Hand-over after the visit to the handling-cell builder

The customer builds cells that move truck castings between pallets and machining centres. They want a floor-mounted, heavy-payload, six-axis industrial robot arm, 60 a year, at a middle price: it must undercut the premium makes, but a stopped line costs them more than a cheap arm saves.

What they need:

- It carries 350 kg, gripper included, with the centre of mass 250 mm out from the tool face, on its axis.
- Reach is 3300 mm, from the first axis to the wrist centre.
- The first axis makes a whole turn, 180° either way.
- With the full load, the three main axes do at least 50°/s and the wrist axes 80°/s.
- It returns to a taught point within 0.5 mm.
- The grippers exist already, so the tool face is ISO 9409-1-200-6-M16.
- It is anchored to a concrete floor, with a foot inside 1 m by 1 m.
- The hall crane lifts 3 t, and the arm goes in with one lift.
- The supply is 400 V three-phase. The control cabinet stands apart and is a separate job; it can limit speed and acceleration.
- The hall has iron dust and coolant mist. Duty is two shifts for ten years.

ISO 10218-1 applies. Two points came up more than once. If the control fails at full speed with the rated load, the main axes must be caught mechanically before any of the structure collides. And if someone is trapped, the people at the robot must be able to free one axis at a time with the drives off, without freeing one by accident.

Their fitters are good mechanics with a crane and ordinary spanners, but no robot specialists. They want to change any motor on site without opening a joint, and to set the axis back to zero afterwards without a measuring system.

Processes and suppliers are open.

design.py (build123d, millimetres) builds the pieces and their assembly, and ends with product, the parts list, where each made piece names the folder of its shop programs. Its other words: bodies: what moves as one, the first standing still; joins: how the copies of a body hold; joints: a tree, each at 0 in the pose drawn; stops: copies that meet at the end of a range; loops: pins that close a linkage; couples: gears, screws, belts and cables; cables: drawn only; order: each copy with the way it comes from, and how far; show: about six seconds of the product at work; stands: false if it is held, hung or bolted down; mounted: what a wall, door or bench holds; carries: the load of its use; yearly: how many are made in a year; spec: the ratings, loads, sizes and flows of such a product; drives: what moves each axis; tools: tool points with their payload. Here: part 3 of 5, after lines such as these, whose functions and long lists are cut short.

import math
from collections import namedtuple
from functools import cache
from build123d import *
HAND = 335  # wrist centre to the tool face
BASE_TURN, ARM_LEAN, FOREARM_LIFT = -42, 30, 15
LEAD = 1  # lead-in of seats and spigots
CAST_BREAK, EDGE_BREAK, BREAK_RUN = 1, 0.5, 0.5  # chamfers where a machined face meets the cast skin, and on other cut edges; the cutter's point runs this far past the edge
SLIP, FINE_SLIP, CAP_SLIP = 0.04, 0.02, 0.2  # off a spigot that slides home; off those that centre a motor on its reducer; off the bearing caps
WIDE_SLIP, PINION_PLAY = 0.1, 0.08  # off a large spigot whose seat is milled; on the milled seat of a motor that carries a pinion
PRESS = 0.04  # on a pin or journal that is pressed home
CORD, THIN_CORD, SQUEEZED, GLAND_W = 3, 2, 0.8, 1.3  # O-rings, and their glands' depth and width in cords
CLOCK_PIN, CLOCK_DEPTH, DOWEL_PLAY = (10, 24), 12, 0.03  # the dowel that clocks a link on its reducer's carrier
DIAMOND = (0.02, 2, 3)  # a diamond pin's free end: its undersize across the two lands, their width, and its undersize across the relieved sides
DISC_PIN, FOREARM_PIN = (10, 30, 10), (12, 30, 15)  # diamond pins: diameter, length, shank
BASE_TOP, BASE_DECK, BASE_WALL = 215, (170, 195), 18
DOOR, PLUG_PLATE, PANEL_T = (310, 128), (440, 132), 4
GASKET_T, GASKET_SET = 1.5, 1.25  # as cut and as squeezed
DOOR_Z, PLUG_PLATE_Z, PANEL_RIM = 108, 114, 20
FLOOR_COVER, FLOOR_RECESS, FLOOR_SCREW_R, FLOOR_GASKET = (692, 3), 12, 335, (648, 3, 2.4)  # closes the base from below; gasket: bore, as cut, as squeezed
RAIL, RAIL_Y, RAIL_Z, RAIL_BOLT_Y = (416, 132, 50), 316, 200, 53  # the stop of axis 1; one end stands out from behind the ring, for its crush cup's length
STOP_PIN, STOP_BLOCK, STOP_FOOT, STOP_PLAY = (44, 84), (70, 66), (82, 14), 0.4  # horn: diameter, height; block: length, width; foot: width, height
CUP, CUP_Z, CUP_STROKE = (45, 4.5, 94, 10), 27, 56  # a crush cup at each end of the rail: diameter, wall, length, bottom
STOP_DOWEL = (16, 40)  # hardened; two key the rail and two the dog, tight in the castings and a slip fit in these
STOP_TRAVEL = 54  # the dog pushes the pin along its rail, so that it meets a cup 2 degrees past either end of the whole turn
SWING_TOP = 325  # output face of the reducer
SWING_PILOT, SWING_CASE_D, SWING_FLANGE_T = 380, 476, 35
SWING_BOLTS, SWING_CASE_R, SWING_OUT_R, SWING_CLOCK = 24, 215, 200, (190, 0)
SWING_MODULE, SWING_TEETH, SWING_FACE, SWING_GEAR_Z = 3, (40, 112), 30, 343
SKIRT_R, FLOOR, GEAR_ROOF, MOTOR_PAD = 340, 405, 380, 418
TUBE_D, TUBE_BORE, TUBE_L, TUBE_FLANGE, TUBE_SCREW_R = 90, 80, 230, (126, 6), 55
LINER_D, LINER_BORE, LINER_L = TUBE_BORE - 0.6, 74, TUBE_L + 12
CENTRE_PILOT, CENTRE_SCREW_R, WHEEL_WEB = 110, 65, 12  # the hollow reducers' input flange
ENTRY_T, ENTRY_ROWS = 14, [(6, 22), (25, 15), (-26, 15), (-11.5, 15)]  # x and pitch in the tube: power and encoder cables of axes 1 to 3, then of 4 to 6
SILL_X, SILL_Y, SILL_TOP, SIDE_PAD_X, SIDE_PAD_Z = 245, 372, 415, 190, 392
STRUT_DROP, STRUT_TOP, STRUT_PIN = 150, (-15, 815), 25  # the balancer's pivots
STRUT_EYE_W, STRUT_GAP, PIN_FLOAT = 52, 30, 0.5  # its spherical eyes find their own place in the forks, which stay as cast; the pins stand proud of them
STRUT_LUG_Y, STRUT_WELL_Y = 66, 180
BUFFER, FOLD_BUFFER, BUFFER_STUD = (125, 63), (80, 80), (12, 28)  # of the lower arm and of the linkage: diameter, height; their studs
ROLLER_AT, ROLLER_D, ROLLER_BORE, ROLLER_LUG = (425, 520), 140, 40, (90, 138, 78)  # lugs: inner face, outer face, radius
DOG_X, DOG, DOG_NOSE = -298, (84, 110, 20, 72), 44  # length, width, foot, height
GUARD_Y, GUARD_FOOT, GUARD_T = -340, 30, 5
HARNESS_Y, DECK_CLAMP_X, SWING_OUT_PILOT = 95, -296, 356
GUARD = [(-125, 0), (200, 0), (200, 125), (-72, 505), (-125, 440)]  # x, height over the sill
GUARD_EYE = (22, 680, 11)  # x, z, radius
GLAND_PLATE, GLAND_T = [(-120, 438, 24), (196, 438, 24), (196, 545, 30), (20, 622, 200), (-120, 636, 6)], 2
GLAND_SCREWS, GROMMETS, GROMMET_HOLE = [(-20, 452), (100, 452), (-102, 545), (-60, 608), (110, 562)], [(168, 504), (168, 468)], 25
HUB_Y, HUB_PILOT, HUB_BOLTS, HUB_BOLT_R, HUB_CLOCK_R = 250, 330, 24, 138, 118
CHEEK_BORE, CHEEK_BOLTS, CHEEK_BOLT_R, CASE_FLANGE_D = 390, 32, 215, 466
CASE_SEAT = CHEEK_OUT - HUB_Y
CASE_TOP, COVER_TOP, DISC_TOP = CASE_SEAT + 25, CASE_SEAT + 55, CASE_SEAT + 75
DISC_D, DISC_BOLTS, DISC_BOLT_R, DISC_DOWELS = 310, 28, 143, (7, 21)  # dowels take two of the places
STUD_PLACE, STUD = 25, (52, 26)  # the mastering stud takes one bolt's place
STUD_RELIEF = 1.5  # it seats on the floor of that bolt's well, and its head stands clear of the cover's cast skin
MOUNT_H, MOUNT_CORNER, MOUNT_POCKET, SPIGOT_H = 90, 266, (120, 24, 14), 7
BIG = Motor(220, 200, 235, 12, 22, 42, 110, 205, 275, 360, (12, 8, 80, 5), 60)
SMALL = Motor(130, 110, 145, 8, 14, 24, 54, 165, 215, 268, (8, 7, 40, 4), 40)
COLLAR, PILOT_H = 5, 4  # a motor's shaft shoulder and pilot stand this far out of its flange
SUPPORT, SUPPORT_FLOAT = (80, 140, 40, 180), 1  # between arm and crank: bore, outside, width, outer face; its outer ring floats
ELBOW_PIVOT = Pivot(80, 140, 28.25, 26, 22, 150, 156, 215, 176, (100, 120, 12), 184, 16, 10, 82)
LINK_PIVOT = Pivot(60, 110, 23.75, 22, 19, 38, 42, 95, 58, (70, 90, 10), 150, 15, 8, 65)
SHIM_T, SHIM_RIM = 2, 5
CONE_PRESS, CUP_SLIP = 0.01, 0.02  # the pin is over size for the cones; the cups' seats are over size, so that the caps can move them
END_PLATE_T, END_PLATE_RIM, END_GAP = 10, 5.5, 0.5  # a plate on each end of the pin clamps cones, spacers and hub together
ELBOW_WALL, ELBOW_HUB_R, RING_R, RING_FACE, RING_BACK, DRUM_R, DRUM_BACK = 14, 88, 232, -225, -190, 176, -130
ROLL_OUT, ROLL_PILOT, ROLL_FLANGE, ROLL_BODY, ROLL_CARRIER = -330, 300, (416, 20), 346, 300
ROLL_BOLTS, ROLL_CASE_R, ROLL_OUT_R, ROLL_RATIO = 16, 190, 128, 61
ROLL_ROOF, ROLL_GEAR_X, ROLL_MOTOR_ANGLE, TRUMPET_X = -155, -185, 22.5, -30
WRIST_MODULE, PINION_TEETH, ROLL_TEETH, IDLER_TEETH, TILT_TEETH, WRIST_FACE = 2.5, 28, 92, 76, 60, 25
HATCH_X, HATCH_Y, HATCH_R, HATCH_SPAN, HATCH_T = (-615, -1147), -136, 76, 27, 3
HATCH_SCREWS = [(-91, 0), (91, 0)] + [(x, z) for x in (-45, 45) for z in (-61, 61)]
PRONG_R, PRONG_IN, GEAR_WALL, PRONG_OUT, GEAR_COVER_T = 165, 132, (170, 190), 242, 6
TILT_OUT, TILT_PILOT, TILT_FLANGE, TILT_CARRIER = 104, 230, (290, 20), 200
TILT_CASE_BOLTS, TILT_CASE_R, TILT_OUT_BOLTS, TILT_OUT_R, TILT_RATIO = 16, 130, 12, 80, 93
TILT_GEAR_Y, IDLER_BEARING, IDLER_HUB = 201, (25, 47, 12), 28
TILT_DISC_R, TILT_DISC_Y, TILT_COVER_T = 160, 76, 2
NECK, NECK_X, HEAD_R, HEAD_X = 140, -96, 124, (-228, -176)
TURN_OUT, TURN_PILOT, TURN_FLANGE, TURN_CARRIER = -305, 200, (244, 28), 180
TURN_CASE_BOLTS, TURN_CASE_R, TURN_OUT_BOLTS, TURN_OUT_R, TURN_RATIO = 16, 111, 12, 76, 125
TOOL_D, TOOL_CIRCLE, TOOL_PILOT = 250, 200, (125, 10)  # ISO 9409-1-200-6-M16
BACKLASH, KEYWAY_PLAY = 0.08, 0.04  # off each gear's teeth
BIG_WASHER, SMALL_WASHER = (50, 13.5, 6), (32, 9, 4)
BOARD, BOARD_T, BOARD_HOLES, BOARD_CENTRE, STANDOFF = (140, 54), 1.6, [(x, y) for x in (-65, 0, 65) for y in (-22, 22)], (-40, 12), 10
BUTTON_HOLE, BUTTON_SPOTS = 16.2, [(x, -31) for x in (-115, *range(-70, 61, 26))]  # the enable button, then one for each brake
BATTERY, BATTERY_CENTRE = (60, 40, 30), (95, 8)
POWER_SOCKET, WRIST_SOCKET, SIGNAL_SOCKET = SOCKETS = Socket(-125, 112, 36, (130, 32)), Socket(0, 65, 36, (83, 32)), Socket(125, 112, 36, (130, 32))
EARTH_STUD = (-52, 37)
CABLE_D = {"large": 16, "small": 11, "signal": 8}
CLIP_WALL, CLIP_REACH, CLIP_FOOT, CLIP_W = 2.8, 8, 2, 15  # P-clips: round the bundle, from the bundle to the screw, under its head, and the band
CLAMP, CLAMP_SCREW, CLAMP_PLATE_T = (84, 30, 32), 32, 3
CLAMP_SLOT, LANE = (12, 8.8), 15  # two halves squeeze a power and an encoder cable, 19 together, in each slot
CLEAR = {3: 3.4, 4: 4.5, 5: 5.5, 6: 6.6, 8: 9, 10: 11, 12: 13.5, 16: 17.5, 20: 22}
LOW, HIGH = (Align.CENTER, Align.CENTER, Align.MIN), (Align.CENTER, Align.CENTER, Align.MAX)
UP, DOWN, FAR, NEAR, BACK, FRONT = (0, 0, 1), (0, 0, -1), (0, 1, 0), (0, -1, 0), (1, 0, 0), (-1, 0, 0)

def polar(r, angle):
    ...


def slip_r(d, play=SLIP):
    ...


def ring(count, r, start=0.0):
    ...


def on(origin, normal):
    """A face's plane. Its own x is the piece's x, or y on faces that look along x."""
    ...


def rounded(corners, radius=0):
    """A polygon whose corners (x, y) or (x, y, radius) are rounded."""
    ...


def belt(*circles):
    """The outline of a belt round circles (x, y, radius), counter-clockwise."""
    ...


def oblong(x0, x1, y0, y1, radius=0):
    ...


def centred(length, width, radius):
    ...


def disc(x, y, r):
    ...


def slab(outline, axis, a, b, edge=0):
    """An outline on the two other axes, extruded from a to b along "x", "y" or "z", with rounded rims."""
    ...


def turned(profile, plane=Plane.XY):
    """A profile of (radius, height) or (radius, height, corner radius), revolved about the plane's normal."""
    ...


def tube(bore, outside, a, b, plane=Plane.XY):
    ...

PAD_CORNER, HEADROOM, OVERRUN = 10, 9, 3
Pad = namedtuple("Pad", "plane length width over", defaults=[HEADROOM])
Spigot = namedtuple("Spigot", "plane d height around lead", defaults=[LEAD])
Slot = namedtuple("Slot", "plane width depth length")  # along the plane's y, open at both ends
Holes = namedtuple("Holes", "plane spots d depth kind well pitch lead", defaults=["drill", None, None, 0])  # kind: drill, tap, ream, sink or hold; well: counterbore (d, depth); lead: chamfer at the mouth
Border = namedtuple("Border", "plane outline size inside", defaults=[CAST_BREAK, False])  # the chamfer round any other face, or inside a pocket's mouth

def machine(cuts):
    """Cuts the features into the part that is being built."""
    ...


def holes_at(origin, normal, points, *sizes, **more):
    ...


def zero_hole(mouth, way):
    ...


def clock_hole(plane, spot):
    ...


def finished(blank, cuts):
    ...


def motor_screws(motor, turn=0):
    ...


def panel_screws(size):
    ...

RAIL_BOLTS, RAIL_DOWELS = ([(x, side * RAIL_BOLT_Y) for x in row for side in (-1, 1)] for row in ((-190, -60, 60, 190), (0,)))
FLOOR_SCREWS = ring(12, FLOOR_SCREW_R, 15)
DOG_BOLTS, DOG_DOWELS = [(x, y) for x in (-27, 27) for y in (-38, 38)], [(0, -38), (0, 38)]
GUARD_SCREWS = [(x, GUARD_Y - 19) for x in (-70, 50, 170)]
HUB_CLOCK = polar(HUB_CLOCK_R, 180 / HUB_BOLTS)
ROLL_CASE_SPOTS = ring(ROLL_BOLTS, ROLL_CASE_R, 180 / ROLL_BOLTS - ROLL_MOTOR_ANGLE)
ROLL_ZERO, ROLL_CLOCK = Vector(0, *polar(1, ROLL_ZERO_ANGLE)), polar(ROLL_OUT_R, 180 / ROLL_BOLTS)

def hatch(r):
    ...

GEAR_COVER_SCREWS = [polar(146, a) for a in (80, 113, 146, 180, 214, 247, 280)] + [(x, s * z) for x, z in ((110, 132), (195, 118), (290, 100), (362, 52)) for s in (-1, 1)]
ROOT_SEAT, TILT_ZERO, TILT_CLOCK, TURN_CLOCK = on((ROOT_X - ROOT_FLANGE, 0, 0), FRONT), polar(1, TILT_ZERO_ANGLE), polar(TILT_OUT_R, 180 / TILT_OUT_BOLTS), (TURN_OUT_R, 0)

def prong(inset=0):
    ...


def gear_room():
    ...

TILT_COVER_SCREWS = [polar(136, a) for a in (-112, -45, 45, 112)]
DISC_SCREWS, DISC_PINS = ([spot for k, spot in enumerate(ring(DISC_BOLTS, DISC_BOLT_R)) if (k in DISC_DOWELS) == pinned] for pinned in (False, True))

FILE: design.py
def pilot_recess(top, depth, cord=0):
    """Takes a large motor's pilot, or a mount's spigot and its O-ring."""
    r, step = BIG.pilot / 2, top - SQUEEZED * cord
    mouth = [(r + GLAND_W * cord, top), (r + GLAND_W * cord, step), (r, step)] if cord else [(r + LEAD, top), (r, top - LEAD)]
    return [*mouth, (r, top - depth), (MOUNT_BORE / 2, top - depth)]


def pilot_spigot(face, play):
    r = slip_r(BIG.pilot, play)
    return [(r - LEAD, face - SPIGOT_H), (r, face - SPIGOT_H + LEAD), (r, face)]


# The disc is tight in its cover; the three other pilots leave the motor within 0.03 of its reducer's axis.
MOUNT_BORE, MOUNT_SEAL, STUD_SEAT, CAP_WELL = 70, (BIG.hub, 80, 8), 4, 9
MOTOR_DISC = [(MOUNT_BORE / 2, COVER_TOP - SPIGOT_H + LEAD), (MOUNT_BORE / 2 + LEAD, COVER_TOP - SPIGOT_H), *pilot_spigot(COVER_TOP, -PRESS / 2), (DISC_D / 2, COVER_TOP), (DISC_D / 2, DISC_TOP - LEAD), (DISC_D / 2 - LEAD, DISC_TOP), *pilot_recess(DISC_TOP, SPIGOT_H + 1, CORD)]
DISC_CUTS = {
    "cover screws": Holes(on((0, 0, DISC_TOP), UP), DISC_SCREWS, CLEAR[10], DISC_TOP - COVER_TOP),
    "cover dowels": Holes(on((0, 0, DISC_TOP), UP), DISC_PINS, DISC_PIN[0] + DOWEL_PLAY, DISC_TOP - COVER_TOP, "ream"),
    "motor screws": Holes(on((0, 0, DISC_TOP), UP), motor_screws(BIG), 12, DISC_TOP - COVER_TOP, "tap"),
}
SEAL_FLOOR = MOUNT_SEAL[2] + 1 - SPIGOT_H
MOTOR_MOUNT = [(MOUNT_SEAL[1] / 2 + LEAD, -SPIGOT_H), *pilot_spigot(0, FINE_SLIP), (MOUNT_CORNER / 2, 0), (MOUNT_CORNER / 2, MOUNT_H), *pilot_recess(MOUNT_H, PILOT_H + 1),
               (MOUNT_BORE / 2, SEAL_FLOOR), (MOUNT_SEAL[1] / 2, SEAL_FLOOR), (MOUNT_SEAL[1] / 2, LEAD - SPIGOT_H)]
MOUNT_CUTS = {"screw holes": Holes(on((0, 0, MOUNT_H), UP), motor_screws(BIG), CLEAR[12], MOUNT_H)}
for k in range(4):
    flat = Plane((*polar(BIG.square / 2, 90 * k), MOUNT_H / 2), x_dir=(*polar(1, 90 * k + 90), 0), z_dir=(*polar(1, 90 * k), 0))
    MOUNT_CUTS[f"side {k + 1} flat"] = Pad(flat, 170, MOUNT_H + 20, (MOUNT_CORNER - BIG.square) / 2 + 1)
    MOUNT_CUTS |= {f"side {k + 1} pocket {n + 1}": Pad(flat.shift_origin(flat.origin + Vector(0, 0, z)).offset(-MOUNT_POCKET[2]), *MOUNT_POCKET) for n, z in enumerate((-17, 17))}
MASTERING_STUD = [(CLEAR[16] / 2, -16), (12.4, -16), (12.9, -15.5), (12.9, STUD_RELIEF), (STUD[0] / 2, STUD_RELIEF), (STUD[0] / 2, STUD[1] - 2), (STUD[0] / 2 - 2, STUD[1]), (13, STUD[1]), (13, STUD_SEAT), (CLEAR[16] / 2, STUD_SEAT)]


def make_motor_disc():
    return finished(turned(MOTOR_DISC), DISC_CUTS)


def make_motor_mount():
    """Stands between a large motor and its reducer, and holds the input seal."""
    return finished(turned(MOTOR_MOUNT), MOUNT_CUTS)


def make_mastering_stud():
    return turned(MASTERING_STUD)


# ================================================================ gears
# The teeth are finish-cut after the steel's quench and temper (32 HRC) and then only nitrided, so they keep their form without being ground
# At the drives' peaks their flanks see 540 MPa at most; the core alone bears 750, and the nitrided skin 1200.
def toothed(module, teeth):
    """An involute spur gear's outline, 20 degrees, with a tooth on +x."""
    pitch = module * teeth / 2
    base, tip, root = pitch * math.cos(math.radians(20)), pitch + module, pitch - 1.25 * module
    involute = lambda r: math.sqrt(r * r / base / base - 1) - math.acos(base / r)
    half = lambda r: math.degrees((math.pi * module / 2 - BACKLASH) / pitch / 2 + involute(pitch) - involute(max(r, base)))
    start, edges = max(base, root), []
    for k in range(teeth):
        at = lambda r, side, tooth=k: polar(r, 360 * tooth / teeth + side * half(r))
        for side in (-1, 1):
            edges.append(Edge.make_three_point_arc(at(start, side), at((start + tip) / 2, side), at(tip, side)))
            if start > root:
                edges.append(Edge.make_line(at(root, side), at(start, side)))
        edges.append(Edge.make_three_point_arc(at(tip, -1), at(tip, 0), at(tip, 1)))
        edges.append(Edge.make_three_point_arc(at(root, 1), polar(root, 360 * (k + 0.5) / teeth), at(root, -1, k + 1)))
    return Face(Wire(edges))


def keyway_depth(motor):
    """From the axis to the keyway's floor in a hub, DIN 6885."""
    return motor.shaft / 2 + motor.key[1] - motor.key[3] + 0.3


def keyway(motor, a, b):
    half = (motor.key[0] + KEYWAY_PLAY) / 2
    return slab(oblong(0, keyway_depth(motor), -half, half), "z", a, b)


def gear(profile, module, teeth, span, cuts=None, key=None):
    with BuildPart() as wheel:
        add(turned(profile))
        add(slab(disc(0, 0, module * (teeth + 4) / 2) - toothed(module, teeth), "z", span[0] - 1, span[1] + 1), mode=Mode.SUBTRACT)
        if key:
            add(keyway(key, -300, 300) & slab(disc(0, 0, key.shaft), "z", *key_span(profile, key)), mode=Mode.SUBTRACT)
        machine(cuts or {})
    return wheel.part


def key_span(profile, motor):
    """The length of the bore that takes the shaft, with its lead-ins."""
    heights = [z for r, z in profile if r <= motor.shaft / 2 + LEAD]
    return min(heights), max(heights)


def tip_r(module, teeth):
    return module * (teeth + 2) / 2


def wheel_profile(module, teeth, face):
    """A dished wheel that bolts to a hollow reducer's input flange."""
    r, bore, rim = tip_r(module, teeth), CENTRE_PILOT / 2, tip_r(module, teeth) - 8 * module
    return [(bore + LEAD, 0), (r, 0), (r, face), (rim, face), (rim - face + WHEEL_WEB, WHEEL_WEB), (bore, WHEEL_WEB), (bore, LEAD)]


WHEEL_CUTS = {"screw holes": Holes(on((0, 0, WHEEL_WEB), UP), ring(6, CENTRE_SCREW_R), CLEAR[8], WHEEL_WEB)}
SWING_WHEEL = wheel_profile(SWING_MODULE, SWING_TEETH[1], SWING_FACE)
ROLL_WHEEL = wheel_profile(WRIST_MODULE, ROLL_TEETH, WRIST_FACE)

# pinions hang from the shoulder of their motor's shaft
SWING_PINION_L, SWING_PINION_BORE = MOTOR_PAD + MOUNT_H - COLLAR - SWING_GEAR_Z, BIG.stub - COLLAR + 2
SWING_PINION_TEETH = (-SWING_PINION_L, SWING_FACE - SWING_PINION_L)
SWING_PINION = [(26, -SWING_PINION_L), *[(tip_r(SWING_MODULE, SWING_TEETH[0]), z) for z in SWING_PINION_TEETH], (36, SWING_PINION_TEETH[1]), (36, -SWING_PINION_BORE + 7), (BIG.hub / 2, -SWING_PINION_BORE + 13),
                (BIG.hub / 2, -2), (BIG.hub / 2 - 2, 0), (BIG.shaft / 2 + LEAD, 0), (BIG.shaft / 2, -LEAD), (BIG.shaft / 2, -SWING_PINION_BORE), (26, -SWING_PINION_BORE)]
WRIST_PINION_L = SMALL.stub - COLLAR + 2

WRIST_PINION_TEETH = (-WRIST_PINION_L, WRIST_FACE - WRIST_PINION_L)
WRIST_PINION = [(SMALL.shaft / 2, -WRIST_PINION_L), *[(tip_r(WRIST_MODULE, PINION_TEETH), z) for z in WRIST_PINION_TEETH], (22, WRIST_PINION_TEETH[1]), (22, -LEAD), (22 - LEAD, 0), (SMALL.shaft / 2 + 0.5, 0), (SMALL.shaft / 2, -0.5)]
TILT_GEAR = [(SMALL.shaft / 2 + 0.5, 0), (tip_r(WRIST_MODULE, TILT_TEETH), 0), (tip_r(WRIST_MODULE, TILT_TEETH), WRIST_FACE), (SMALL.shaft / 2, WRIST_FACE), (SMALL.shaft / 2, 0.5)]
IDLER_Y, IDLER_SEAT = TILT_GEAR_Y - (IDLER_HUB - WRIST_FACE) / 2, (IDLER_BEARING[1] - PRESS / 2) / 2
IDLER = [(IDLER_SEAT + 0.5, 0), (tip_r(WRIST_MODULE, IDLER_TEETH), 0), (tip_r(WRIST_MODULE, IDLER_TEETH), IDLER_HUB), (IDLER_SEAT + 0.5, IDLER_HUB), (IDLER_SEAT, IDLER_HUB - 0.5), (IDLER_SEAT, IDLER_HUB - IDLER_BEARING[2]),
         (IDLER_SEAT - 2.5, IDLER_HUB - IDLER_BEARING[2]), (IDLER_SEAT - 2.5, IDLER_BEARING[2]), (IDLER_SEAT, IDLER_BEARING[2]), (IDLER_SEAT, 0.5)]


def make_swing_wheel():
    return gear(SWING_WHEEL, SWING_MODULE, SWING_TEETH[1], (0, SWING_FACE), WHEEL_CUTS)


def make_roll_wheel():
    return gear(ROLL_WHEEL, WRIST_MODULE, ROLL_TEETH, (0, WRIST_FACE), WHEEL_CUTS)


def make_swing_pinion():
    return gear(SWING_PINION, SWING_MODULE, SWING_TEETH[0], SWING_PINION_TEETH, key=BIG)


def make_wrist_pinion():
    return gear(WRIST_PINION, WRIST_MODULE, PINION_TEETH, WRIST_PINION_TEETH, key=SMALL)


def make_tilt_gear():
    return gear(TILT_GEAR, WRIST_MODULE, TILT_TEETH, (0, WRIST_FACE), key=SMALL)


def make_idler():
    return gear(IDLER, WRIST_MODULE, IDLER_TEETH, (0, IDLER_HUB))


AXLE_COLLAR, AXLE_FOOT = IDLER_Y - GEAR_WALL[1], 24
AXLE_TOP = AXLE_COLLAR + IDLER_HUB - 0.3
IDLER_AXLE = [(0, -AXLE_FOOT), (9, -AXLE_FOOT), (10 + PRESS / 2, 2 - AXLE_FOOT), (10 + PRESS / 2, 0), (16, 0), (16, AXLE_COLLAR), (IDLER_BEARING[0] / 2, AXLE_COLLAR), (IDLER_BEARING[0] / 2, AXLE_TOP - 0.5), (IDLER_BEARING[0] / 2 - 0.5, AXLE_TOP), (0, AXLE_TOP)]
AXLE_CUTS = {"end screw": Holes(on((0, 0, AXLE_TOP), UP), [(0, 0)], 8, 18, "tap")}


def make_idler_axle():
    return finished(turned(IDLER_AXLE), AXLE_CUTS)


def sleeve(bore, outside, length, lead=0.5):
    return [(bore / 2 + lead, 0), (outside / 2 - lead, 0), (outside / 2, lead), (outside / 2, length - lead), (outside / 2 - lead, length), (bore / 2 + lead, length), (bore / 2, length - lead), (bore / 2, lead)]


IDLER_SPACER = sleeve(IDLER_BEARING[0] + 0.2, 32, IDLER_HUB - 2 * IDLER_BEARING[2])


def make_idler_spacer():
    return turned(IDLER_SPACER)


# ================================================================ pivots, pins and tubes
def pin_half(pivot):
    return pivot.back + pivot.cone - END_GAP


def pin_profile(pivot):
    r, half = (pivot.pin + CONE_PRESS) / 2, pin_half(pivot)
    return [(0, -half), (r - LEAD, -half), (r, 3 - half), (r, half - 3), (r - LEAD, half), (0, half)]


def end_screws(pivot):
    return ring(3, pivot.pin / 2 - 12)


def pin_cuts(pivot):
    """The end plates' screws; a puller takes the same threads."""
    return {f"{word} end screws": Holes(on((0, 0, side * pin_half(pivot)), (0, 0, side)), end_screws(pivot), 8, 18, "tap") for side, word in ((-1, "near"), (1, "far"))}


def end_plate(pivot):
    return disc(0, 0, pivot.pin / 2 + END_PLATE_RIM)


def end_plate_cuts(pivot):
    return {"screw holes": Holes(on((0, 0, END_PLATE_T), UP), end_screws(pivot), CLEAR[8], END_PLATE_T, "sink", 18)}


def spacer_profile(pivot):
    """The seal runs on it, and it backs the bearing's cone."""
    return sleeve(pivot.pin + 0.1, pivot.seal[0], pivot.back - pivot.hub, LEAD)


def cap_reach(pivot):
    """From the cap's flange to the bearing's cup."""
    return pivot.ear_out + SHIM_T - pivot.back - pivot.width


def cap_profile(pivot):
    r, seat, reach = pivot.cap / 2, slip_r(pivot.outside, CAP_SLIP), cap_reach(pivot)
    return [(0, -2), (seat - 7, -2), (seat - 7, -reach), (seat - LEAD, -reach), (seat, LEAD - reach), (seat, 0), (r - EDGE_BREAK, 0), (r, EDGE_BREAK), (r, pivot.cap_t - 1.5), (r - 1.5, pivot.cap_t), (0, pivot.cap_t)]


def cap_cuts(pivot):
    return {"screw holes": Holes(on((0, 0, pivot.cap_t), UP), ring(pivot.screws, pivot.screw_r), CLEAR[8], pivot.cap_t + 0.5, well=(14, CAP_WELL), lead=EDGE_BREAK)}


def shim(pivot):
    return disc(0, 0, pivot.cap / 2 + SHIM_RIM) - disc(0, 0, pivot.outside / 2 + 0.5) - [disc(x, y, CLEAR[8] / 2) for x, y in ring(pivot.screws, pivot.screw_r)]


def make_elbow_pin():
    return finished(turned(pin_profile(ELBOW_PIVOT)), pin_cuts(ELBOW_PIVOT))


def make_link_pin():
    return finished(turned(pin_profile(LINK_PIVOT)), pin_cuts(LINK_PIVOT))


def make_elbow_end_plate():
    return finished(slab(end_plate(ELBOW_PIVOT), "z", 0, END_PLATE_T), end_plate_cuts(ELBOW_PIVOT))


def make_link_end_plate():
    return finished(slab(end_plate(LINK_PIVOT), "z", 0, END_PLATE_T), end_plate_cuts(LINK_PIVOT))


def make_elbow_spacer():
    return turned(spacer_profile(ELBOW_PIVOT))


def make_link_spacer():
    return turned(spacer_profile(LINK_PIVOT))


def make_elbow_cap():
    return finished(turned(cap_profile(ELBOW_PIVOT)), cap_cuts(ELBOW_PIVOT))


def make_link_cap():
    return finished(turned(cap_profile(LINK_PIVOT)), cap_cuts(LINK_PIVOT))


def make_elbow_shim():
    return slab(shim(ELBOW_PIVOT), "z", 0, SHIM_T)


def make_link_shim():
    return slab(shim(LINK_PIVOT), "z", 0, SHIM_T)


TOP_PIN_Y, FOOT_PIN_Y, ROLLER_PIN_Y, PIN_THREAD = STRUT_WELL_Y + PIN_FLOAT, STRUT_LUG_Y + PIN_FLOAT, ROLLER_LUG[1] - 20 + PIN_FLOAT, 22


def axle_profile(half, d=STRUT_PIN):
    r = slip_r(d)
    return [(0, -half), (r - 1.5, -half), (r, 4 - half), (r, half - 4), (r - 1.5, half), (0, half)]


def axle(half, d=STRUT_PIN):
    """A pin with a tapped hole in each end."""
    return finished(turned(axle_profile(half, d)), {side: Holes(on((0, 0, side * half), (0, 0, side)), [(0, 0)], 12, PIN_THREAD, "tap") for side in (-1, 1)})


def make_balancer_top_pin():
    return axle(TOP_PIN_Y)


def make_balancer_foot_pin():
    return axle(FOOT_PIN_Y)


def make_roller_pin():
    return axle(ROLLER_PIN_Y, ROLLER_BORE)


GUIDE_TUBE = [(TUBE_BORE / 2 + 2, TUBE_FLANGE[1] - TUBE_L), (TUBE_D / 2 - LEAD, TUBE_FLANGE[1] - TUBE_L), (TUBE_D / 2, TUBE_FLANGE[1] - TUBE_L + 2), (TUBE_D / 2, 0), (TUBE_FLANGE[0] / 2, 0), (TUBE_FLANGE[0] / 2, TUBE_FLANGE[1]),
              (TUBE_BORE / 2 + 3, TUBE_FLANGE[1]), (TUBE_BORE / 2, TUBE_FLANGE[1] - 3), (TUBE_BORE / 2, TUBE_FLANGE[1] - TUBE_L + 2)]
TUBE_CUTS = {"screw holes": Holes(on((0, 0, TUBE_FLANGE[1]), UP), ring(4, TUBE_SCREW_R, 45), CLEAR[6], TUBE_FLANGE[1])}
TUBE_LINER = [(LINER_D / 2 - LEAD, -LINER_L), (LINER_D / 2 - 0.5, -LINER_L), (LINER_D / 2, 0.5 - LINER_L), (LINER_D / 2, -3.3), (LINER_D / 2 + 2.8, -0.5), (LINER_D / 2 + 2.8, 0),
              (LINER_BORE / 2 + LEAD, 0), (LINER_BORE / 2, -LEAD), (LINER_BORE / 2, 6 - LINER_L)]


def make_guide_tube():
    return finished(turned(GUIDE_TUBE), TUBE_CUTS)


def make_tube_liner():
    """Hangs by its collar in the tube of axis 1, under the cable entry, and stands out of the tube's mouth, so that the harness rubs on no metal."""
    return turned(TUBE_LINER)


# ================================================================ tool flange, dog and clamp
TOOL_T = HAND + TURN_OUT
TOOL_FACE = on((0, 0, TOOL_T), UP)
TOOL_FLANGE = [(0, 6), (TURN_CARRIER / 2, 6), (TURN_CARRIER / 2, LEAD), (TURN_CARRIER / 2 + LEAD, 0), (TOOL_D / 2 - LEAD, 0), (TOOL_D / 2, LEAD), (TOOL_D / 2, TOOL_T - LEAD), (TOOL_D / 2 - LEAD, TOOL_T),
               (TOOL_PILOT[0] / 2 + LEAD, TOOL_T), (TOOL_PILOT[0] / 2, TOOL_T - LEAD), (TOOL_PILOT[0] / 2, TOOL_T - TOOL_PILOT[1]), (0, TOOL_T - TOOL_PILOT[1])]
TOOL_CUTS = {
    "carrier bolts": Holes(TOOL_FACE, ring(TURN_OUT_BOLTS, TURN_OUT_R, 180 / TURN_OUT_BOLTS), CLEAR[10], TOOL_T - 5, well=(17.5, 11), lead=EDGE_BREAK),
    "tool bolts": Holes(TOOL_FACE, ring(6, TOOL_CIRCLE / 2, 30), 16, TOOL_T, "tap", lead=EDGE_BREAK),
    "tool dowel": Holes(TOOL_FACE, [(TOOL_CIRCLE / 2, 0)], 12, 14, "ream", lead=EDGE_BREAK),
    "clock hole": clock_hole(on((0, 0, 6), DOWN), TURN_CLOCK),
    "zero hole": zero_hole((TOOL_D / 2, 0, TOOL_T / 2), BACK),
}


def make_tool_flange():
    return finished(turned(TOOL_FLANGE), TOOL_CUTS)


DOG_CUTS = {"screw holes": Holes(on((0, 0, DOG[2]), UP), DOG_BOLTS, CLEAR[16], DOG[2]), "dowel holes": Holes(on((0, 0, DOG[2]), UP), DOG_DOWELS, STOP_DOWEL[0] + DOWEL_PLAY, DOG[2], "ream")}


def make_swing_dog():
    """Hangs under the skirt and meets the stop pin at either end of axis 1."""
    length, width, foot, height = DOG
    with BuildPart() as dog:
        Box(length, width, foot, align=LOW)
        Box(length, DOG_NOSE, height, align=LOW)
        machine(DOG_CUTS)
    return dog.part


RAIL_WELL, RAIL_SLOT = 13, 2 * (STOP_TRAVEL + CUP[2]) + STOP_BLOCK[0]
RAIL_ENDS = [on((side * RAIL[0] / 2, 0, CUP_Z), (side, 0, 0)) for side in (-1, 1)]
RAIL_CUTS = {
    "foot recess": Pad(on((0, 0, STOP_FOOT[1] + STOP_PLAY), DOWN), 2 * (STOP_TRAVEL + CUP_STROKE + PAD_CORNER) + STOP_BLOCK[0], STOP_FOOT[0] + 1, STOP_FOOT[1] + STOP_PLAY),
    "slot": Pad(on((0, 0, RAIL[2]), DOWN), RAIL_SLOT, STOP_BLOCK[1] + STOP_PLAY, RAIL[2]),
    "lower edge": Border(on((0, 0, 0), DOWN), centred(*RAIL[:2], 0), EDGE_BREAK),
    "top edge": Border(on((0, 0, RAIL[2]), UP), centred(*RAIL[:2], 0), EDGE_BREAK),
    "top edge of the slot": Border(on((0, 0, RAIL[2]), UP), centred(RAIL_SLOT, STOP_BLOCK[1] + STOP_PLAY, PAD_CORNER), EDGE_BREAK, inside=True),
    "dowel holes": Holes(on((0, 0, RAIL[2]), UP), RAIL_DOWELS, STOP_DOWEL[0] + DOWEL_PLAY, RAIL[2], "ream", lead=EDGE_BREAK),
    "bolt holes": Holes(on((0, 0, RAIL[2]), UP), RAIL_BOLTS, CLEAR[12], RAIL[2], well=(20, RAIL_WELL), lead=EDGE_BREAK),
    **{f"cup screw {k + 1}": Holes(end, [(0, 0)], CLEAR[8], (RAIL[0] - RAIL_SLOT) / 2) for k, end in enumerate(RAIL_ENDS)},
}
STOP_HORN = Spigot(on((0, 0, STOP_PIN[1]), UP), STOP_PIN[0], STOP_PIN[1] - RAIL[2], 112)
CRUSH_CUP = [(0, 0), (CUP[0] / 2 - LEAD, 0), (CUP[0] / 2, LEAD), (CUP[0] / 2, CUP[2]), (CUP[0] / 2 - CUP[1], CUP[2]), (CUP[0] / 2 - CUP[1], CUP[3]), (0, CUP[3])]
CUP_CUTS = {"screw": Holes(on((0, 0, 0), DOWN), [(0, 0)], 8, CUP[3], "tap")}


def make_stop_rail():
    with BuildPart() as rail:
        Box(*RAIL, align=LOW)
        machine(RAIL_CUTS)
    return rail.part


def make_stop_pin():
    """Slides in the rail, whose lips hold its foot down. The cups' force bends its horn with 370 MPa."""
    with BuildPart() as pin:
        Box(STOP_BLOCK[0], *STOP_FOOT, align=LOW)
        Box(*STOP_BLOCK, STOP_PIN[1], align=LOW)
        machine({"horn": STOP_HORN})
    return pin.part


def make_crush_cup():
    """Bears the drive's peak, 63 kN, unharmed. An overrun at full speed, load and reach brings 9.2 kJ; the cup takes that by folding over 56 at about 165 kN,
    10 degrees of the axis, and is then renewed. The two dowels of the rail, and those of the dog, shear at 300 kN."""
    return finished(turned(CRUSH_CUP), CUP_CUTS)


CLAMP_CUTS = {
    **{f"slot {k + 2}": Slot(on((k * LANE, 0, 0), DOWN), *CLAMP_SLOT, CLAMP[1]) for k in (-1, 0, 1)},
    "screw holes": Holes(on((0, 0, CLAMP[2]), UP), [(-CLAMP_SCREW, 0), (CLAMP_SCREW, 0)], CLEAR[8], CLAMP[2]),
}


def make_cable_clamp():
    """One of two like halves."""
    with BuildPart() as clamp:
        Box(*CLAMP, align=LOW)
        machine(CLAMP_CUTS)
    return clamp.part


# ================================================================ sheet: each flat is an outline less its holes
def pierced(outline, *groups):
    return outline - [disc(x, y, d / 2) for spots, d in groups for x, y in spots]


def panel(size):
    return pierced(centred(*size, 8), (panel_screws(size), CLEAR[6]))


def panel_gasket(size):
    return panel(size) - centred(size[0] - 2 * PANEL_RIM, size[1] - 2 * PANEL_RIM, 8)


def socket_screws(socket):
    return [(x * socket.screws[0] / 2, y * socket.screws[1] / 2) for x in (-1, 1) for y in (-1, 1)]


def moved(spots, dx, dy):
    return [(x + dx, y + dy) for x, y in spots]


def grommet_slots():
    """Open to the rear, so that the cables are laid in with their plugs on."""
    return [oblong(x, x + 60, z - d / 2 - 0.5, z + d / 2 + 0.5) for (x, z), d in zip(GROMMETS, (CABLE_D["large"], CABLE_D["signal"]))]


BATTERY_STRAP = [(0, -26), (0, 26)]
BOARD_SPOTS, BATTERY_SCREWS = moved(BOARD_HOLES, *BOARD_CENTRE), moved(BATTERY_STRAP, *BATTERY_CENTRE)
PLUG_SCREWS = [spot for socket in SOCKETS for spot in moved(socket_screws(socket), socket.x, 0)]
DOOR_CUTS = {"battery screws": Holes(on((0, 0, PANEL_T), UP), BATTERY_SCREWS, 4, PANEL_T, "tap")}
PLUG_CUTS = {"socket screws": Holes(on((0, 0, PANEL_T), UP), PLUG_SCREWS, 4, PANEL_T, "tap")}
FLATS = {
    "door": lambda: pierced(panel(DOOR), (BOARD_SPOTS, 4.2), (BUTTON_SPOTS, BUTTON_HOLE)),
    "door gasket": lambda: panel_gasket(DOOR),
    "plug plate": lambda: pierced(panel(PLUG_PLATE), ([EARTH_STUD], CLEAR[8])) - [Pos(socket.x, 0) * centred(socket.length, socket.width, 3) for socket in SOCKETS],
    "plug gasket": lambda: panel_gasket(PLUG_PLATE),
    "floor cover": lambda: pierced(disc(0, 0, FLOOR_COVER[0] / 2), (FLOOR_SCREWS, CLEAR[6])),
    "floor gasket": lambda: pierced(disc(0, 0, FLOOR_COVER[0] / 2), (FLOOR_SCREWS, CLEAR[6]), ([(0, 0)], FLOOR_GASKET[0])),
    "hatch cover": lambda: pierced(hatch(HATCH_R), (HATCH_SCREWS, CLEAR[6])),
    "gear cover": lambda: pierced(prong(6), (GEAR_COVER_SCREWS, CLEAR[6])),
    "gear gasket": lambda: pierced(prong(6), (GEAR_COVER_SCREWS, CLEAR[6])) - gear_room(),
    "tilt cover": lambda: pierced(disc(0, 0, TILT_DISC_R - 3) & oblong(NECK_X + 8, 200, -200, 200), (TILT_COVER_SCREWS, CLEAR[6])),
    "gland plate": lambda: pierced(rounded(GLAND_PLATE), (GLAND_SCREWS, CLEAR[5]), (GROMMETS, GROMMET_HOLE)) - grommet_slots(),
    "clamp plate": lambda: pierced(centred(*CLAMP[:2], 3), (CLAMP_CUTS["screw holes"].spots, CLEAR[8])),
    "pin washer": lambda: pierced(disc(0, 0, BIG_WASHER[0] / 2), ([(0, 0)], BIG_WASHER[1])),
    "gear washer": lambda: pierced(disc(0, 0, SMALL_WASHER[0] / 2), ([(0, 0)], SMALL_WASHER[1])),
}


def sheet(name, thickness, cuts=None):
    return finished(slab(FLATS[name](), "z", 0, thickness), cuts or {})


def make_door():
    return sheet("door", PANEL_T, DOOR_CUTS)


def make_door_gasket():
    return sheet("door gasket", GASKET_T)


def make_plug_plate():
    return sheet("plug plate", PANEL_T, PLUG_CUTS)


def make_plug_gasket():
    return sheet("plug gasket", GASKET_T)


def make_floor_cover():
    return sheet("floor cover", FLOOR_COVER[1])


def make_floor_gasket():
    return sheet("floor gasket", FLOOR_GASKET[1])


def make_hatch_cover():
    return sheet("hatch cover", HATCH_T)


def make_gear_cover():
    return sheet("gear cover", GEAR_COVER_T)


def make_gear_gasket():
    return sheet("gear gasket", GASKET_T)


def make_tilt_cover():
    return sheet("tilt cover", TILT_COVER_T)


def make_gland_plate():
    return sheet("gland plate", GLAND_T)


def make_clamp_plate():
    return sheet("clamp plate", CLAMP_PLATE_T)


def make_pin_washer():
    return sheet("pin washer", BIG_WASHER[2])


def make_gear_washer():
    return sheet("gear washer", SMALL_WASHER[2])


GUARD_WEB = [(x, SILL_TOP + max(height, 2 * GUARD_T), 10 * bool(height)) for x, height in GUARD]
GUARD_WINDOW = (GROMMETS[0][0] - 20, GUARD[1][0] + 20, GROMMETS[1][1] - 20, GROMMETS[0][1] + 20, 12)  # a notch, open to the rear
GUARD_CUTS = {
    "gland plate screws": holes_at((0, GUARD_Y - GUARD_T, 0), NEAR, GLAND_SCREWS, 5, GUARD_T, "tap"),
    "foot": Holes(on((0, 0, SILL_TOP + GUARD_T), UP), GUARD_SCREWS, CLEAR[8], GUARD_T),
}


def make_motor_guard():
    t, y, z = GUARD_T, GUARD_Y, SILL_TOP
    with BuildPart() as guard:
        add(slab(rounded(GUARD_WEB) - oblong(*GUARD_WINDOW) - disc(*GUARD_EYE), "y", y - t, y))
        add(slab(rounded([(y, z + 2 * t + 1), (y - t, z + 2 * t + 1), (y - t, z + t, t), (y - GUARD_FOOT, z + t), (y - GUARD_FOOT, z), (y, z, 2 * t)]), "x", GUARD[0][0], GUARD[1][0]))
        machine(GUARD_CUTS)
    return guard.part


def make_brake_board():
    """Joins both leads of each brake to its release button, quenches the brakes' coils and feeds the encoders from the battery."""
    return slab(pierced(centred(*BOARD, 0), (BOARD_HOLES, 3.2)), "z", 0, BOARD_T)


# ================================================================ bought: screws, pins, seals and bearings
HEADS = {3: (5.5, 2.5), 4: (7, 3), 5: (8.5, 4), 6: (10, 5), 8: (13, 6), 10: (16, 8), 12: (18, 10), 16: (24, 14), 20: (30, 17)}  # ISO 4762: head, key
BUTTONS = {3: (5.7, 1.65, 2), 5: (9.5, 2.75, 3), 6: (10.5, 3.3, 4), 8: (14, 4.4, 5)}  # ISO 7380: head, height, key


def hexagon(across):
    return rounded(ring(6, across / math.sqrt(3)))


def fastener(d, length, head, key, depth):
    top = head[-1][1]
    with BuildPart() as screw:
        add(turned([(0, -length), (d / 2 - 0.1 * min(d, 6), -length), (d / 2, 0.1 * min(d, 6) - length), *head, (0, top)]))
        add(slab(hexagon(key), "z", top - depth, top), mode=Mode.SUBTRACT)
    return screw.part


@cache
def cap_screw(d, length):
    head, key = HEADS[d]
    return fastener(d, length, [(d / 2, 0), (head / 2, 0), (head / 2, 0.9 * d), (head / 2 - 0.09 * d, d)], key, 0.55 * d)


@cache
def button_screw(d, length):
    head, height, key = BUTTONS[d]
    return fastener(d, length, [(d / 2, 0), (head / 2, 0), (head / 2, 0.15 * height), (0.4 * head, 0.65 * height), (0.65 * key, height)], key, 0.6 * height)


def sunk_screw(d, length):
    return fastener(d, length, [(d / 2, -0.62 * d), (1.12 * d, 0)], 0.6 * d, 0.4 * d)


def flange_bolt():
    """DIN 6921, M12 x 50."""
    with BuildPart() as bolt:
        add(turned([(0, -50), (4.8, -50), (6, -48.25), (6, 0), (13.3, 0), (13.3, 1.8), (8, 4.1), (0, 4.1)]))
        add(slab(hexagon(16), "z", 1, 11.5))
    return bolt.part


def screw_plug():
    """It seals in its thread; the taper is drawn straight"""
    return fastener(10, 8, [(5, 0)], 5, 4)


def hexagon_nut():
    return slab(hexagon(13) - disc(0, 0, 4), "z", 0, 6.8)


def dowel(d, length):
    return turned([(0, 0), (0.4 * d, 0), (d / 2, 0.1 * d), (d / 2, length - 0.1 * d), (0.4 * d, length), (0, length)])


def diamond_pin(d, length, shank):
    """Its round shank is pressed into one piece. Its free end bears on two lands along y and is relieved along x, toward the pilot:
    it clocks the other piece within 0.03, and takes up 0.12 either way in their distance."""
    across, land, waist = d - DIAMOND[0], DIAMOND[1], d - DIAMOND[2]
    flank = [(land / 2, across / 2 - 0.1), (waist / 2, 0), (land / 2, 0.1 - across / 2), (land / 2, -d), (d, -d), (d, d), (land / 2, d)]
    with BuildPart() as pin:
        add(dowel(d, length))
        add(tube(across, 2 * d, shank, length), mode=Mode.SUBTRACT)
        for side in (-1, 1):
            add(slab(rounded([(side * x, y) for x, y in flank]), "z", shank, length), mode=Mode.SUBTRACT)
    return pin.part


def o_ring(r, cord):
    with BuildPart() as cord_ring:
        Torus(r, cord / 2)
    return cord_ring.part


@cache
def shaft_seal(shaft, outside, w):
    """The air side lies on z = 0."""
    r, h = shaft / 2, (outside - shaft) / 2
    case = [(0.93, 0), (1, 0.1), (1, 0.9), (0.93, 1), (0.76, 1), (0.72, 0.95), (0.72, 0.28)]
    lip = [(0.3, 0.28), (0.25, 0.42), (0.4, 0.62), (0.36, 0.88), (0.23, 0.95), (0, 0.72), (0.2, 0.28), (0.22, 0)]
    return turned([(r + a * h, b * w) for a, b in case] + [(r + a * w, b * w) for a, b in lip])


def grommet(cable):
    """Slit, to open over its cable; the slit is drawn shut"""
    bore, r = cable / 2, GROMMET_HOLE / 2
    return turned([(bore, 2), (r + 3, 2, 0.8), (r + 3, 0), (r, 0), (r, -GLAND_T), (r + 3, -GLAND_T), (r + 3, -GLAND_T - 2, 0.8), (bore, -GLAND_T - 2)])


def buffer(d, height):
    r, stud = BUFFER_STUD[0] / 2, BUFFER_STUD[1]
    return turned([(0, -stud), (r - 1, -stud), (r, 1 - stud), (r, 0), (d / 2, 0), (d / 2, height, 3), (0, height)])


@cache
def p_clip(d):
    """Its band and rubber lining are drawn as one"""
    centre, screw = d / 2 + CLIP_WALL, d / 2 + CLIP_REACH
    with BuildPart() as clip:
        add(slab(disc(0, centre, centre - 0.1) + oblong(0, screw + 7, 0, CLIP_FOOT) - disc(0, centre, d / 2), "y", -CLIP_W / 2, CLIP_W / 2))
        machine({"screw hole": Holes(level(CLIP_FOOT), [(screw, 0)], CLEAR[6], CLIP_FOOT)})
    return clip.part


def cable_size(axis, signal):
    return CABLE_D["signal" if signal else "large" if axis <= 3 else "small"]


def entry_spot(axis, signal):
    x, pitch = ENTRY_ROWS[2 * (axis > 3) + signal]
    return x, pitch * ((axis - 1) % 3 - 1)


def cable_entry():
    """Closes the tube of axis 1 and grips each cable; its frame and inserts are split, and are drawn as one"""
    cables = [([entry_spot(axis, signal)], cable_size(axis, signal)) for axis in range(1, 7) for signal in (0, 1)]
    return slab(pierced(disc(0, 0, TUBE_FLANGE[0] / 2), (TUBE_CUTS["screw holes"].spots, CLEAR[6]), *cables), "z", 0, ENTRY_T)


def raceway(pivot, z):
    """A taper bearing's outer track, z from the cup's back."""
    return 0.41 * pivot.outside + 0.28 * z


@cache
def bearing_cup(pivot):
    return turned([(raceway(pivot, 0) + 0.04, 0), (pivot.outside / 2, 0, 1.5), (pivot.outside / 2, pivot.cup), (raceway(pivot, pivot.cup) + 0.04, pivot.cup)])


@cache
def bearing_cone(pivot):
    """With its rollers, drawn as one ring."""
    bore, low, high, rib = pivot.pin / 2, pivot.width - pivot.cone, pivot.cup + 1, pivot.seal[0] / 2 + 2
    return turned([(bore, low), (bore + 6, low), (bore + 6, low + 1.5), (raceway(pivot, low + 1.5), low + 1.5), (raceway(pivot, high), high), (rib, high + 2), (rib, pivot.width), (bore, pivot.width, 2)])


def raced(profile, rows, mode, cuts=None):
    """A ring with rows of balls (radius, ball, heights) on it, or their tracks in it."""
    r, ball, heights = rows
    with BuildPart() as part:
        add(turned(profile))
        with Locations(*[(0, 0, z) for z in heights]):
            Torus(r, ball / 2 + 0.03 * (mode == Mode.SUBTRACT), mode=mode)
        machine(cuts or {})
    return part.part


SUPPORT_ROWS = (110 / 2, 15, [SUPPORT[2] / 2 - 9, SUPPORT[2] / 2 + 9])


def support_ring(outer):
    a, b = (60, SUPPORT[1] / 2) if outer else (SUPPORT[0] / 2, 49)
    return raced([(a, 0), (b, 0), (b, SUPPORT[2]), (a, SUPPORT[2])], SUPPORT_ROWS, Mode.SUBTRACT if outer else Mode.ADD)


# ================================================================ bought: servo motors; the flange lies on z = 0 and the shaft points down
def motor_section(motor, inset):
    half, notch = motor.square / 2 - inset, polar(motor.circle / 2, 45)[0] - HEADS[motor.screw][0] / 2 - 2.5
    quarter = [(half, -notch, 3), (half, notch, 3), (notch, notch, 6)]
    return rounded([(x * c - y * s, x * s + y * c, r) for c, s in ((1, 0), (0, 1), (-1, 0), (0, -1)) for x, y, r in quarter])


def rotor_r(motor):
    return 0.27 * motor.square


def socket_d(motor, signal):
    return 23 if signal or motor is SMALL else 40


def socket_at(motor, signal):
    """The mouth of a motor's power or encoder socket; its x points to the flange."""
    y, z = (0.2 * motor.square, (motor.brake + motor.end) / 2) if signal else (0, motor.stator - 30)
    return Plane((motor.square / 2 + 14, y, z), x_dir=DOWN, z_dir=BACK)


@cache
def motor_stator(motor):
    with BuildPart() as stator:
        add(slab(centred(motor.square, motor.square, 0) & disc(0, 0, motor.circle / 2 + motor.screw + 4), "z", 0, motor.flange))
        add(slab(motor_section(motor, 1), "z", motor.flange, motor.stator))
        add(slab(disc(0, 0, slip_r(motor.pilot, FINE_SLIP)), "z", -PILOT_H, 0))
        add(slab(disc(0, 0, motor.shaft / 2 + 4.03), "z", -PILOT_H, motor.stator), mode=Mode.SUBTRACT)
        add(slab(disc(0, 0, rotor_r(motor) + 1), "z", motor.flange + 10, motor.stator - 10), mode=Mode.SUBTRACT)
        machine({"screws": Holes(on((0, 0, motor.flange), UP), motor_screws(motor), CLEAR[motor.screw], motor.flange)})
        d = socket_d(motor, False)
        with Locations(socket_at(motor, False)):
            Cylinder(d / 2, 14, align=HIGH)
        with Locations(socket_at(motor, False).offset(-12)):
            Box(d + 6, d + 6, 6, align=HIGH)
    return stator.part


def shaft_key(motor, length):
    """DIN 6885 A, along the shaft and centred on z = 0."""
    width, height, _, sunk = motor.key
    reach = (length - width) / 2
    return slab(belt((0, -reach, width / 2), (0, reach, width / 2)), "x", motor.shaft / 2 - sunk, motor.shaft / 2 - sunk + height)


def key_at(motor):
    return Pos(0, 0, -(motor.stub + COLLAR) / 2)


def shaft_end(motor, z):
    return Holes(on((0, 0, z), DOWN), [(0, 0)], motor.screw, 2.5 * motor.screw, "tap")


@cache
def motor_rotor(motor):
    """Shaft, magnets, brake disc and encoder disc."""
    r, journal, big, brake, end = (motor.shaft - 0.02) / 2, motor.shaft / 2 + 4, rotor_r(motor), motor.stator + 30, motor.brake + 14
    with BuildPart() as rotor:
        add(turned([(0, -motor.stub), (r - LEAD, -motor.stub), (r, LEAD - motor.stub), (r, -COLLAR), (journal, -COLLAR), (journal, motor.flange + 10.05), (big, motor.flange + 10.05), (big, motor.stator - 10.05), (journal, motor.stator - 10.05),
                    (journal, brake), (big, brake), (big, brake + 6), (5, brake + 6), (5, end), (big / 2, end), (big / 2, end + 2), (0, end + 2)]))
        add(key_at(motor) * shaft_key(motor, motor.key[2]), mode=Mode.SUBTRACT)
        machine({"end screw": shaft_end(motor, -motor.stub)})
    return rotor.part


@cache
def motor_brake(motor):
    with BuildPart() as brake:
        add(slab(motor_section(motor, 3), "z", motor.stator, motor.brake, 2))
        add(turned([(0, motor.stator), (motor.shaft / 2 + 5, motor.stator), (motor.shaft / 2 + 5, motor.stator + 29.7), (rotor_r(motor) + 2, motor.stator + 29.7), (rotor_r(motor) + 2, motor.stator + 36.3),
                    (6, motor.stator + 36.3), (6, motor.brake), (0, motor.brake)]), mode=Mode.SUBTRACT)
    return brake.part


@cache
def motor_encoder(motor):
    r, mouth = motor.square / 5 + 14, socket_at(motor, True)
    with BuildPart() as encoder:
        add(turned([(0, motor.brake), (r, motor.brake), (r, motor.end, 6), (0, motor.end)]))
        with Locations(mouth):
            Cylinder(socket_d(motor, True) / 2, 14, align=HIGH)
        with Locations(mouth.offset(-12)):
            Box(32, 32, motor.square / 2 - 4, align=HIGH)
        add(slab(disc(0, 0, rotor_r(motor) / 2 + 2), "z", motor.brake, motor.brake + 20), mode=Mode.SUBTRACT)
    return encoder.part


def outlet(d):
    """Where the cable leaves an angled plug."""
    return Vector(1.5 * d, 0, 4 + d / 2)


@cache
def angled_plug(d):
    with BuildPart() as plug:
        add(turned([(d / 2, -10), (d / 2 + 3, -10), (d / 2 + 3, 3), (d / 2 + 0.5, 3), (d / 2 + 0.5, 5 + d, 4), (0, 5 + d), (0, 0), (d / 2, 0)]))
        add(turned([(0, -outlet(d).X), (d / 2 - 1, -outlet(d).X), (d / 2 - 1, -8), (d / 2 - 4, 0), (0, 0)], on(outlet(d), BACK)))
    return plug.part


# ================================================================ bought: cycloidal reducers; z runs from the case's seat on axis 1 and from the output face on the others
Reducer = namedtuple("Reducer", "case case_cuts carrier carrier_cuts rows seal")
SWING_H, SWING_INPUT, ROLL_INPUT = SWING_TOP - BASE_TOP, SWING_GEAR_Z - BASE_TOP, ROLL_GEAR_X - ROLL_OUT
ROLL_SEAT, TILT_SEAT, TURN_SEAT, TILT_INPUT = RING_FACE - ROLL_OUT, PRONG_IN - TILT_OUT, HEAD_X[0] - TURN_OUT, TILT_GEAR_Y - TILT_OUT
SWING_CASE_SPOTS = ring(SWING_BOLTS, SWING_CASE_R, BASE_TURN)


def level(z, normal=UP):
    return on((0, 0, z), normal)


def clock_seat(plane, spot):
    return Holes(plane, [spot], CLOCK_PIN[0] + DOWEL_PLAY, CLOCK_PIN[1] - CLOCK_DEPTH + 2, "ream")


def input_seat(r, z):
    """A carrier's bore, from the top down, with the groove that holds the input gear's collar."""
    return [(r + 0.03, z + 8.05), (r + 5, z + 8.05), (r + 5, z - 0.05), (r + 0.03, z - 0.05)]

SWING = Reducer(
    [(170, -16), (slip_r(SWING_PILOT, WIDE_SLIP) - LEAD, -16), (slip_r(SWING_PILOT, WIDE_SLIP), LEAD - 16), (slip_r(SWING_PILOT, WIDE_SLIP), 0), (SWING_CASE_D / 2, 0), (SWING_CASE_D / 2, SWING_FLANGE_T), (202, SWING_FLANGE_T), (202, 51), (SWING_CASE_D / 2, 51), (SWING_CASE_D / 2, 80), (170, 80)],
    {"bolts": Holes(level(SWING_FLANGE_T), SWING_CASE_SPOTS, CLEAR[12], SWING_FLANGE_T), "key holes": Holes(level(80), SWING_CASE_SPOTS, 20, 29)},
    [(62.03, -14), (168, -14), (168, 82), (230, 82), (230, SWING_H), (slip_r(SWING_OUT_PILOT, WIDE_SLIP), SWING_H), (slip_r(SWING_OUT_PILOT, WIDE_SLIP), SWING_H + 6), (slip_r(SWING_OUT_PILOT, WIDE_SLIP) - LEAD, SWING_H + 7), (160, SWING_H + 7), (160, SWING_H), (62.03, SWING_H), *input_seat(62, 40)],
    {"bolts": Holes(level(SWING_H), ring(SWING_BOLTS, SWING_OUT_R, 180 / SWING_BOLTS), 16, 24, "tap"), "key holes": Holes(level(SWING_H), SWING_CASE_SPOTS, 20, 28), "dowel": clock_seat(level(SWING_H), SWING_CLOCK)},
    (169, 20, [4, 62]), (198.5, 4, 0, -1))
SHOULDER = Reducer(
    [(167, 14), (slip_r(CHEEK_BORE) - LEAD, 14), (slip_r(CHEEK_BORE), 14 + LEAD), (slip_r(CHEEK_BORE), CASE_SEAT), (slip_r(CASE_FLANGE_D, FINE_SLIP), CASE_SEAT), (slip_r(CASE_FLANGE_D, FINE_SLIP), CASE_TOP), (167, CASE_TOP)],
    {"bolts": Holes(level(CASE_TOP), ring(CHEEK_BOLTS, CHEEK_BOLT_R), CLEAR[16], CASE_TOP - CASE_SEAT)},
    [(0, 0), (slip_r(HUB_PILOT) - LEAD, 0), (slip_r(HUB_PILOT), LEAD), (slip_r(HUB_PILOT), 108), (18.03, 108), *input_seat(18, 80), (18.03, 58), (0, 58)],
    {"bolts": Holes(level(108), ring(HUB_BOLTS, HUB_BOLT_R), CLEAR[16], 108, well=(26, 48)), "dowel": clock_seat(level(0, DOWN), (HUB_CLOCK[0], -HUB_CLOCK[1]))},
    (166, 20, [30, 88]), (198, 4, CASE_TOP, 1))
ROLL = Reducer(
    [(152, 8), (ROLL_BODY / 2, 8), (ROLL_BODY / 2, ROLL_SEAT - ROLL_FLANGE[1]), (ROLL_FLANGE[0] / 2, ROLL_SEAT - ROLL_FLANGE[1]), (ROLL_FLANGE[0] / 2, ROLL_SEAT), (slip_r(ROLL_PILOT, WIDE_SLIP), ROLL_SEAT), (slip_r(ROLL_PILOT, WIDE_SLIP), 124), (slip_r(ROLL_PILOT, WIDE_SLIP) - LEAD, 125),
     (134, 125), (134, 97), (152, 97)],
    {"bolts": Holes(level(ROLL_SEAT - ROLL_FLANGE[1], DOWN), ROLL_CASE_SPOTS, CLEAR[12], ROLL_FLANGE[1])},
    [(62.03, 0), (slip_r(ROLL_CARRIER, WIDE_SLIP) - LEAD, 0), (slip_r(ROLL_CARRIER, WIDE_SLIP), LEAD), (slip_r(ROLL_CARRIER, WIDE_SLIP), 95), (132, 95), (132, 120), (62.03, 120), *input_seat(62, 60)],
    {"bolts": Holes(level(0, DOWN), ring(ROLL_BOLTS, ROLL_OUT_R), 12, 28, "tap"), "dowel": clock_seat(level(0, DOWN), (ROLL_CLOCK[0], -ROLL_CLOCK[1]))},
    (151, 16, [24, 82]), (156.5, 4, ROLL_SEAT, 1))
TILT = Reducer(
    [(102, TILT_SEAT - TILT_FLANGE[1]), (TILT_FLANGE[0] / 2, TILT_SEAT - TILT_FLANGE[1]), (TILT_FLANGE[0] / 2, TILT_SEAT), (slip_r(TILT_PILOT, WIDE_SLIP), TILT_SEAT), (slip_r(TILT_PILOT, WIDE_SLIP), 83), (slip_r(TILT_PILOT, WIDE_SLIP) - LEAD, 84), (102, 84)],
    {"bolts": Holes(level(TILT_SEAT - TILT_FLANGE[1], DOWN), ring(TILT_CASE_BOLTS, TILT_CASE_R), CLEAR[10], TILT_FLANGE[1], well=(17.5, 11))},
    [(0, 0), (slip_r(TILT_CARRIER, WIDE_SLIP) - LEAD, 0), (slip_r(TILT_CARRIER, WIDE_SLIP), LEAD), (slip_r(TILT_CARRIER, WIDE_SLIP), 81), (16.03, 81), *input_seat(16, 60), (16.03, 38), (0, 38)],
    {"bolts": Holes(level(81), ring(TILT_OUT_BOLTS, TILT_OUT_R), CLEAR[12], 81, well=(20, 41)), "dowel": clock_seat(level(0, DOWN), (TILT_CLOCK[0], -TILT_CLOCK[1]))},
    (101, 12, [22, 68]), (120, 3, TILT_SEAT, 1))
TURN = Reducer(
    [(92, 22), (102, 22), (102, TURN_SEAT - TURN_FLANGE[1]), (TURN_FLANGE[0] / 2, TURN_SEAT - TURN_FLANGE[1]), (TURN_FLANGE[0] / 2, TURN_SEAT), (slip_r(TURN_PILOT, FINE_SLIP), TURN_SEAT), (slip_r(TURN_PILOT, FINE_SLIP), 114), (TURN_PILOT / 2 - LEAD, 115), (92, 115)],
    {"bolts": Holes(level(TURN_SEAT - TURN_FLANGE[1], DOWN), ring(TURN_CASE_BOLTS, TURN_CASE_R, 180 / TURN_CASE_BOLTS), CLEAR[8], TURN_FLANGE[1])},
    [(0, -6), (slip_r(TURN_CARRIER) - LEAD, -6), (slip_r(TURN_CARRIER), LEAD - 6), (slip_r(TURN_CARRIER), 2), (103, 2), (103, 20), (90, 20), (90, 112), (14.03, 112), *input_seat(14, 85), (14.03, 68), (0, 68)],
    {"bolts": Holes(level(-6, DOWN), ring(TURN_OUT_BOLTS, TURN_OUT_R, 180 / TURN_OUT_BOLTS), 10, 25, "tap"), "dowel": clock_seat(level(-6, DOWN), TURN_CLOCK)},
    (91, 9, [36, 98]), (103.5, 2, TURN_SEAT, 1))


def reducer_case(unit):
    r, cord, z, side = unit.seal
    return raced(unit.case, unit.rows, Mode.SUBTRACT, unit.case_cuts) - tube(2 * r - cord, 2 * r + 1.6 * cord, z - side * 0.8 * cord, z + side * 0.01)


def reducer_carrier(unit):
    return raced(unit.carrier, unit.rows, Mode.ADD, unit.carrier_cuts)


@cache
def pilot_ring(d, cord):
    return o_ring((d + cord) / 2, cord)


def in_gland(frames, cord):
    return [frame * Pos(0, 0, -SQUEEZED * cord / 2) for frame in frames]


def seal_at(unit):
    _, cord, z, side = unit.seal
    return Pos(0, 0, z - side * 0.4 * cord)


def collar(r, z):
    return [(r, z), (r + 4, z), (r + 4, z + 8), (r, z + 8)]


def centre_screws(top):
    return Holes(level(top), ring(6, CENTRE_SCREW_R), 8, 15, "tap")


def centre_gear(top, groove):
    """The hollow input of axes 1 and 4."""
    pilot = slip_r(CENTRE_PILOT)
    return finished(turned([(50, 10), (62, 10), *collar(62, groove), (62, top - 17), (75, top - 17), (75, top), (pilot, top), (pilot, top + 9), (pilot - LEAD, top + 10), (50, top + 10)]), {"screws": centre_screws(top)})


def input_gear(motor, r, groove, low, top):
    """A sun gear with a keyed hub that takes the motor's shaft."""
    floor, hub = top - motor.stub + COLLAR - 2, motor.hub / 2
    with BuildPart() as sun:
        add(turned([(0, groove - 15), (r, groove - 15), *collar(r, groove), (r, low), (hub, low), (hub, top - 2), (hub - 2, top), (motor.shaft / 2 + 0.5, top), (motor.shaft / 2, top - 0.5), (motor.shaft / 2, floor), (0, floor)]))
        add(keyway(motor, floor, top), mode=Mode.SUBTRACT)
    return sun.part


TILT_STUB, TILT_KEY = TILT_INPUT + WRIST_FACE - 1.5, 20
TILT_END = Holes(level(TILT_STUB), [(0, 0)], 8, 18, "tap")
